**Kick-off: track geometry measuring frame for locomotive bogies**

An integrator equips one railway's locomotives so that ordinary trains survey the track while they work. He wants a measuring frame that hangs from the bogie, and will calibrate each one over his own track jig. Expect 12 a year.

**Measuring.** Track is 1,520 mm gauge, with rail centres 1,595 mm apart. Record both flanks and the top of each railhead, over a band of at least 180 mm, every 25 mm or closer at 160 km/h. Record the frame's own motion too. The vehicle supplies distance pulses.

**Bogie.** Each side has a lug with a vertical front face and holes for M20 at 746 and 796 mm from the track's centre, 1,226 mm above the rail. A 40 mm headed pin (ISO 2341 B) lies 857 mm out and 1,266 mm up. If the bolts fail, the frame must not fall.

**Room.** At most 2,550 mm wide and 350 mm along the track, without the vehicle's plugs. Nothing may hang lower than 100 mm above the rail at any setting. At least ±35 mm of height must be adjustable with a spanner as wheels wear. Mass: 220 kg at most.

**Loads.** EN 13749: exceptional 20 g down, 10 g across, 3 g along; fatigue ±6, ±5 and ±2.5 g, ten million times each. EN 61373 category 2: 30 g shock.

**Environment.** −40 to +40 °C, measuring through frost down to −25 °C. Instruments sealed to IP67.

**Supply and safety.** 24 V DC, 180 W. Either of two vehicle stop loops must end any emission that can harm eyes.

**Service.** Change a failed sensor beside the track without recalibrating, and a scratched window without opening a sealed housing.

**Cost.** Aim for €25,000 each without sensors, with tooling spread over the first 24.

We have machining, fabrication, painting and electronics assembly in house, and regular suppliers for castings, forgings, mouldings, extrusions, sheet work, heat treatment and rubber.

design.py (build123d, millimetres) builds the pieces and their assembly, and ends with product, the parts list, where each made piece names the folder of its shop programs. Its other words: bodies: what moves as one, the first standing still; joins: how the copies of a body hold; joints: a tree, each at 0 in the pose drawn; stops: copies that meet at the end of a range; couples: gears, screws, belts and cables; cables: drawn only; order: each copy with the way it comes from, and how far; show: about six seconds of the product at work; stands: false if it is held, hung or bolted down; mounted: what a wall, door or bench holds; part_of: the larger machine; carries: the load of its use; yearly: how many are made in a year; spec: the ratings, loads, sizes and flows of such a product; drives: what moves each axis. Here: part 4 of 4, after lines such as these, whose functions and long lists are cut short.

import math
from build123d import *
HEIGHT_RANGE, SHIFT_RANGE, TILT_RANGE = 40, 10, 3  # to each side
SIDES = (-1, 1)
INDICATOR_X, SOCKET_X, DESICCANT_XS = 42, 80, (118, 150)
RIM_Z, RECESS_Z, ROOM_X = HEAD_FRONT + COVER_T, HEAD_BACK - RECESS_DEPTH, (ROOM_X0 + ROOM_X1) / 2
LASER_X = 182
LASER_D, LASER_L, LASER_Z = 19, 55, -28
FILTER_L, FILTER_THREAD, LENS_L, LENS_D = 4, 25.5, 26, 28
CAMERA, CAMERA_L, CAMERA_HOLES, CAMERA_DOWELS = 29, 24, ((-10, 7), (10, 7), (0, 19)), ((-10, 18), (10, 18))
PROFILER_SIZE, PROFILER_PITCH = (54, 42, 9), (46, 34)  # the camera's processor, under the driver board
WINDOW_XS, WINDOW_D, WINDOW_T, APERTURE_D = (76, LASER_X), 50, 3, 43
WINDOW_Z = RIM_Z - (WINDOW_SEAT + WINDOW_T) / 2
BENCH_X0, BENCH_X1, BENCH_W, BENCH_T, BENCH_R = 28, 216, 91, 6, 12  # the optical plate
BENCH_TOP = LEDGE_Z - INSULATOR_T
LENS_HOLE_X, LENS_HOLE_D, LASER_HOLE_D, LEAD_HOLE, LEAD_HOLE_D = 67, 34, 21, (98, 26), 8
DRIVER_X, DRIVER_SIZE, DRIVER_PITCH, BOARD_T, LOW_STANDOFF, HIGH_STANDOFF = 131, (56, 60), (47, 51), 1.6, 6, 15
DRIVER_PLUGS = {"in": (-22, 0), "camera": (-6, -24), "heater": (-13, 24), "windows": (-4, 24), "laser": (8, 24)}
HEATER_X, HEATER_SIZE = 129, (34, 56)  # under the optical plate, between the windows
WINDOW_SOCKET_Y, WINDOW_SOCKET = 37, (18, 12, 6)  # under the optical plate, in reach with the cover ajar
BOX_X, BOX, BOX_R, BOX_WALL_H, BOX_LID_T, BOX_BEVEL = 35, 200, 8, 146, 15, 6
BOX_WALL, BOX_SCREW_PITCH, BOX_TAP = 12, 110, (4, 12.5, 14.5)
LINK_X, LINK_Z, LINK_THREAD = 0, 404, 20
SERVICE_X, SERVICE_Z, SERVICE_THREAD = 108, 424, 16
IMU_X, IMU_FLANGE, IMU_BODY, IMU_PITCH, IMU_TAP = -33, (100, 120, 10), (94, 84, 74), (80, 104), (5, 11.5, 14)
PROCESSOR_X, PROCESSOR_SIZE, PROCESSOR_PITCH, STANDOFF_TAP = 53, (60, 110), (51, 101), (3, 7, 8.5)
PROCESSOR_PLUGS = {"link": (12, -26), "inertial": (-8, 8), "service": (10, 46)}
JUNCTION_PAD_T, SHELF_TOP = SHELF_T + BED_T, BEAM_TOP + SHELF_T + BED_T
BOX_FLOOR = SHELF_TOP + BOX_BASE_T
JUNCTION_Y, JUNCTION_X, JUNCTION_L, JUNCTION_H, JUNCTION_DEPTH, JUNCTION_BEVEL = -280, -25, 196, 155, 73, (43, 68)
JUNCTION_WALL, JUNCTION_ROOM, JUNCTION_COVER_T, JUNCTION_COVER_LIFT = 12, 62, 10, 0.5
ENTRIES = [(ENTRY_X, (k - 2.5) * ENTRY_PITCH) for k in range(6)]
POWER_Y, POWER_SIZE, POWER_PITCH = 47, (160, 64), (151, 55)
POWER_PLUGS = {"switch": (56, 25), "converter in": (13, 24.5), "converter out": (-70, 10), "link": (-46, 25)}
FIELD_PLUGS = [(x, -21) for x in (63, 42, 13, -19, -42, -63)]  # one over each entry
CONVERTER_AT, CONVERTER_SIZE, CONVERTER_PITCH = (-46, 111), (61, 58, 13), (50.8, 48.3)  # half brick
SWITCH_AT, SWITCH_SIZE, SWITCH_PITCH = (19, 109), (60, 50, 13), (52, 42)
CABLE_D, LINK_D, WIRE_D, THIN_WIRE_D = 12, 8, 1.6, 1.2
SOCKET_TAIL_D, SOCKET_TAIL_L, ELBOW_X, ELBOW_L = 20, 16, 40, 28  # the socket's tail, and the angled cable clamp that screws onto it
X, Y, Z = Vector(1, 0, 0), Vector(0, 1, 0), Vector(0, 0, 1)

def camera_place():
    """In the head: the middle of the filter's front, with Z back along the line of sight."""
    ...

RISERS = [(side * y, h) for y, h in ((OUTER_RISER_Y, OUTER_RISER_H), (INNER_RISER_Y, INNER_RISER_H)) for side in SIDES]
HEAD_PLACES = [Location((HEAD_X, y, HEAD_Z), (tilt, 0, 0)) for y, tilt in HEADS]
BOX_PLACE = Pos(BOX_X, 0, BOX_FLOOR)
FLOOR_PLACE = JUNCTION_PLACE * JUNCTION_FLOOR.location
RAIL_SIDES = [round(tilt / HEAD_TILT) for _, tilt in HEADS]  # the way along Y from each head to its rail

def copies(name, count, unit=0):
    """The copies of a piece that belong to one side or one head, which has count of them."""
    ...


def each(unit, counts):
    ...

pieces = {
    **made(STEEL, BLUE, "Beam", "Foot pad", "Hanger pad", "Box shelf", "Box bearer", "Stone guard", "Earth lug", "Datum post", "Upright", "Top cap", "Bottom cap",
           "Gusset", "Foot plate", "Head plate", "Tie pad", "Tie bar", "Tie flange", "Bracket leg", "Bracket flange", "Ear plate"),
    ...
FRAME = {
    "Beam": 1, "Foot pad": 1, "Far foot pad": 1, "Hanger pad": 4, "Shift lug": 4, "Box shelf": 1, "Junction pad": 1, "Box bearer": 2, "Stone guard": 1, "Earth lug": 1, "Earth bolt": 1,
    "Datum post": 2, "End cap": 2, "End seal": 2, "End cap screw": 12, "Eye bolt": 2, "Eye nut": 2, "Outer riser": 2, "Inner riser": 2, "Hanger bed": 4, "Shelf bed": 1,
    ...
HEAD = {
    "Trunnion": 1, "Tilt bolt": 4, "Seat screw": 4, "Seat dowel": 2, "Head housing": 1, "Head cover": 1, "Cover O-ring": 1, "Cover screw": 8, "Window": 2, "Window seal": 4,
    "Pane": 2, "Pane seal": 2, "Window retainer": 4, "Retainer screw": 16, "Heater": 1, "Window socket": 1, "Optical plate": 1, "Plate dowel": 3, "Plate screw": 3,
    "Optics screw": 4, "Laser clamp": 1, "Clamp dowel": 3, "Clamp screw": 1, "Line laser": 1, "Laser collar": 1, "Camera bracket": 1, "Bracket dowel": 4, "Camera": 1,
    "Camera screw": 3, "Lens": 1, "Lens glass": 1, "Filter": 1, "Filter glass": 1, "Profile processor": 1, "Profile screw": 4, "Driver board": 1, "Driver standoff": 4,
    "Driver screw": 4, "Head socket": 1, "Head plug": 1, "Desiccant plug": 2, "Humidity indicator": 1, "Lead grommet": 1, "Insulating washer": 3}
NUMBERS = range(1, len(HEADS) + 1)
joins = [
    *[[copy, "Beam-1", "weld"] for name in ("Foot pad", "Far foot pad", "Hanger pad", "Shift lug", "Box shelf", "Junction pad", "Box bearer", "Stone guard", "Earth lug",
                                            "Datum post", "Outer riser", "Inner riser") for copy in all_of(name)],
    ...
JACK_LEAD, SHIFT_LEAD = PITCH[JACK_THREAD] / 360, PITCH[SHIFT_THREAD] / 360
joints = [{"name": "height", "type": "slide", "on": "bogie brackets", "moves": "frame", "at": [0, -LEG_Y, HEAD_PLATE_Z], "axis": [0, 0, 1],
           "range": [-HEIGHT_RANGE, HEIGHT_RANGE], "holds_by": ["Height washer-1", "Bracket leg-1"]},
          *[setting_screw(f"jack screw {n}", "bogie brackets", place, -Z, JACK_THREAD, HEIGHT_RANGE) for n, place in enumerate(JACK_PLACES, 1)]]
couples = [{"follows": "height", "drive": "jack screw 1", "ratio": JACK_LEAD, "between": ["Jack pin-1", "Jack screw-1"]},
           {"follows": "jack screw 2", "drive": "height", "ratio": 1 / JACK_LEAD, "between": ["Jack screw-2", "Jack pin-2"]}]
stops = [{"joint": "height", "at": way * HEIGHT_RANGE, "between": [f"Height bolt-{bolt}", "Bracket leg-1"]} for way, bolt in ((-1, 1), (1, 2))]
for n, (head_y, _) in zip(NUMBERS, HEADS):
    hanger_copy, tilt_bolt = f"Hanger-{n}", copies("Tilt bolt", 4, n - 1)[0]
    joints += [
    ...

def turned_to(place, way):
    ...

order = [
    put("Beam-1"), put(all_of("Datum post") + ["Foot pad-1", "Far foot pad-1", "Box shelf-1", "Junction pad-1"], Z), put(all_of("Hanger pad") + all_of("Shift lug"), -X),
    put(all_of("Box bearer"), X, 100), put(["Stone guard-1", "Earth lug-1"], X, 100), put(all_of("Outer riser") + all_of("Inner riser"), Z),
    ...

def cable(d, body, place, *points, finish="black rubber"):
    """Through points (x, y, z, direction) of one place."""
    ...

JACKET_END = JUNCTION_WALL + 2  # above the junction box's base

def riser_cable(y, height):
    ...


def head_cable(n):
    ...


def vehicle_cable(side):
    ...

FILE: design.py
def head_leads(n):
    body, place, tail, under = f"head {n}", HEAD_PLACES[n - 1], RECESS_Z - SOCKET_TAIL_L, BENCH_TOP - BENCH_T
    plug = {name: (DRIVER_X + x, y, BENCH_TOP + HIGH_STANDOFF + BOARD_T + 6) for name, (x, y) in DRIVER_PLUGS.items()}
    supply, flat, ethernet = ((DRIVER_X - PROFILER_SIZE[0] / 2 - 2, y, BENCH_TOP + PROFILER_SIZE[2] / 2, X) for y in (-9, 0, 9))
    sensor = (*(camera_place() * Pos(CAMERA / 2 + 2, -2, FILTER_L + LENS_L + 8)).position, turned_to(camera_place(), X))

    def service_loop(y, top, bottom):
        """Beside the camera: it lets the optics come 100 mm out of the housing with the lead plugged."""
        return [(62, y, top, -X), (46, y, top, -X), (31, y, (top + bottom) / 2, -Z), (46, y, bottom, X), (72, y, bottom, X)]

    def wires(d, route, *finishes):
        return [cable(d, body, place * Pos(0, (k - (len(finishes) - 1) / 2) * 1.1 * d), *route, finish=f"{finish} rubber") for k, finish in enumerate(finishes)]

    def through_plate(start, x):
        """From a plug of the driver board, down through the grommet."""
        x += LEAD_HOLE[0]
        return [(*start, Z), ((start[0] + x) / 2, start[1] + 1, start[2] + (start[0] - x) / 2, -X), (x, LEAD_HOLE[1], start[2], -Z), (x, LEAD_HOLE[1], under, -Z)]

    def to_window(side):
        """With slack on the cover, so that it opens far enough to reach the plug."""
        x = WINDOW_XS[side > 0]
        return [(x + side * 2, 16, WINDOW_Z + WINDOW_T, Z), (x + side * 12, 19, RIM_Z + 6.5, (side, 0.4, 0)), (x + side * 28, 31, RIM_Z + 5, Y), (x + side * 14, 42, RIM_Z + 3, -side * X),
                (HEATER_X + side * WINDOW_SOCKET[0] / 2, WINDOW_SOCKET_Y + 3, under - 3, -side * X)]

    to_laser = [(*plug["laser"], Z), (158, 20, 22, (1, -0.3, 0.8)), (174, 8, 35, (1, -1, 0)), (LASER_X, 0, LASER_Z + LASER_L, -Z)]
    to_heater = [*through_plate(plug["heater"], 0.9), (LEAD_HOLE[0] + 8, LEAD_HOLE[1] - 3, under - 6.5, (1, -0.6, 0)), (HEATER_X - 8, 10, under - 3.3, X)]
    to_socket = [*through_plate(plug["windows"], -0.9), (LEAD_HOLE[0] + 5, LEAD_HOLE[1] + 6, under - 6, (1, 0.6, 0)), (HEATER_X - WINDOW_SOCKET[0] / 2, WINDOW_SOCKET_Y - 3, under - 3, X)]
    return [
        cable(3.5, body, place, (SOCKET_X + 4, 0, tail, -Z), (SOCKET_X - 2, 12, 17, (-0.7, 1, 0)), *service_loop(21, 17, -8), (88, 17, 2, (0.3, -0.3, 1)), (99, 7, 15, (1, -0.8, 0)), (*plug["in"], -Z)),
        cable(3, body, place, (SOCKET_X + 2, 6, tail, -Z), (SOCKET_X - 3, 18, 21, (-0.7, 1, 0)), *service_loop(26, 21, -14), ethernet, finish="green rubber"),
        cable(0.5, body, place, sensor, (80, -2, 12, (0.6, 0, -1)), (90, 0, -8, (0.4, 0, -1)), flat, finish="#b5532a plastic"),
        cable(2.5, body, place, (*plug["camera"], Z), (110, -20, 14, (-1, 0.3, 0)), (93, -10, -5, -Z), supply),
        *wires(THIN_WIRE_D, to_laser, "red", "black", "white"), *wires(WIRE_D, to_heater, "red", "black"),
        *[wire for route in (to_socket, *map(to_window, SIDES)) for wire in wires(THIN_WIRE_D, route, "red", "black")]]


def box_leads():
    plug_z, unit_z = LOW_STANDOFF + BOARD_T + 12, CONVERTER_SIZE[2] + 3
    plug = {name: (x, POWER_Y + y, plug_z) for name, (x, y) in POWER_PLUGS.items()}
    ports = [(SWITCH_AT[0] - (k - 2.5) * SWITCH_SIZE[0] / 6, SWITCH_AT[1] - 10, unit_z) for k in range(6)]
    posts = [(CONVERTER_AT[0] - side * CONVERTER_SIZE[0] / 4, CONVERTER_AT[1] - 10, unit_z) for side in SIDES]
    jackets = [(-y, JACKET_END, JUNCTION_ROOM + JUNCTION_X - x) for x, y in ENTRIES]

    def hop(d, start, end, top, finish):
        span = Vector(end[0] - start[0], end[1] - start[1], 0)
        return cable(d, "frame", FLOOR_PLACE, (*start, Z), ((start[0] + end[0]) / 2, (start[1] + end[1]) / 2, top, span), (*end, -Z), finish=finish)

    def cores(jacket, x, y):
        """From a jacket's end, in a loop to the top of its latching plug."""
        return cable(WIRE_D, "frame", FLOOR_PLACE, (*jacket, Y), ((jacket[0] + x) / 2, POWER_Y + y - 3, max(jacket[2] - 2, plug_z + 9), Y), (x, POWER_Y + y + 3, plug_z, -Z), finish="red rubber")

    def pairs(jacket, port):
        """From a jacket's end, over the power board to the switch."""
        return cable(3, "frame", FLOOR_PLACE, (*jacket, Y), (jacket[0], POWER_Y - 5, 48, Y), (port[0], port[1] - 20, 48, Y), (*port, -Z), finish="green rubber")

    link_y, link_z = LINK_Z - SHELF_TOP, JUNCTION_ROOM + JUNCTION_X - LINK_X
    processor = {name: (PROCESSOR_X + x, y, LOW_STANDOFF + BOARD_T + 10) for name, (x, y) in PROCESSOR_PLUGS.items()}
    link = cable(LINK_D, "frame", FLOOR_PLACE, (*plug["link"], Z), (plug["link"][0], plug["link"][1] + 26, plug_z + 26, Y), (JUNCTION_WALL - JUNCTION_L / 2, link_y, link_z, -X))
    link["through"] += cable(LINK_D, "frame", BOX_PLACE, (LINK_X - BOX_X, BOX_WALL - BOX / 2, LINK_Z - BOX_FLOOR, Y), (10, -45, LINK_Z - BOX_FLOOR, X), (*processor["link"], -Z))["through"]
    return [
        link,
        hop(4, plug["converter in"], posts[0], 42, "red rubber"), hop(4, plug["converter out"], posts[1], 42, "red rubber"), hop(3, plug["switch"], ports[0], 34, "red rubber"),
        *[cores(jacket, *place) for jacket, place in zip(jackets, FIELD_PLUGS)],
        *[pairs(jackets[k], port) for k, port in zip((0, 1, 2, 4, 5), ports[1:])],
        cable(4, "frame", BOX_PLACE, (IMU_X + IMU_BODY[0] / 2 + 5, 0, 55, X), (*processor["inertial"], -Z)),
        cable(4, "frame", BOX_PLACE, (SERVICE_X - BOX_X, BOX / 2 - BOX_WALL - 3, SERVICE_Z - BOX_FLOOR, -Y), (*processor["service"], -Z))]


def settings(height, shift, tilt):
    """The screws' turns for a height and for a shift of every head toward its rail, and the heads' tilts."""
    return {"jack screw 1": height / JACK_LEAD, **{f"shift screw {n}": side * shift / SHIFT_LEAD for n, side in zip(NUMBERS, RAIL_SIDES)},
            **{f"tilt {n}": -side * tilt for n, side in zip(NUMBERS, RAIL_SIDES)}}


cables = [*[head_cable(n) for n in NUMBERS], *[riser_cable(*riser) for riser in RISERS], *[vehicle_cable(side) for side in SIDES],
          *[lead for n in NUMBERS for lead in head_leads(n)], *box_leads()]

product = {
    "name": "Track geometry measuring frame",
    "yearly": 12,
    "pieces": pieces,
    "bodies": {"bogie brackets": each(0, {"Ear plate": 2, "Bracket leg": 2, "Bracket flange": 2, "Jack lug": 2, "Ear bolt": 12}), "frame": each(0, FRAME),
               **{f"jack screw {n}": [f"Jack screw-{n}", f"Jack nut-{n}"] for n in (1, 2)}, **{f"shift screw {n}": [f"Shift screw-{n}", f"Shift nut-{n}"] for n in NUMBERS},
               **{f"hanger {n}": [f"Hanger-{n}"] for n in NUMBERS}, **{f"head {n}": each(n - 1, HEAD) for n in NUMBERS}},
    "joins": joins,
    "joints": joints,
    "couples": couples,
    "stops": stops,
    "drives": [],  # the vehicle carries it along the track; it has no motor
    "cables": cables,
    "order": order,
    "stands": False,
    "mounted": ["Ear plate-1", "Ear plate-2"],
    "part_of": "locomotive bogie",
    "show": [
        {"move": settings(HEIGHT_RANGE, 0, 0), "seconds": 1},
        {"move": settings(-HEIGHT_RANGE, 0, 0), "seconds": 1.2},
        {"move": settings(0, -SHIFT_RANGE, -TILT_RANGE), "seconds": 1},
        {"move": settings(0, SHIFT_RANGE, TILT_RANGE), "seconds": 1},
        {"move": settings(0, 0, 0), "seconds": 0.8},
        {"light": True, "seconds": 1.5}],
    "carries": [{"on": ["Beam-1"], "newtons": 21600}],  # the beam and all on it, 105 kg, with the exceptional 20 g of EN 13749
    "spec": {
        "grams": 210000,
        "volts": 24, "watts": 180,
        "ip": 67,  # of heads and boxes; the beam round the cables is splash-proof, and drains
        "hot": {copy: 20 for copy in copies("Heater", 4) + copies("Window", 8)},  # enough to keep optics and glass above freezing at -29 C
        "loads": [
            *[{"on": "Beam-1", "newtons": newtons, "way": way} for newtons, way in ((3100, [1, 0, 0]), (10300, [0, 1, 0]))],  # 3 g along and 10 g across, EN 13749
            *[{"on": f"Head housing-{n}", "newtons": 1650, "way": [0, 0, -1]} for n in (1, 2)]]},  # 30 g shock on a bogie, EN 61373 category 2
}
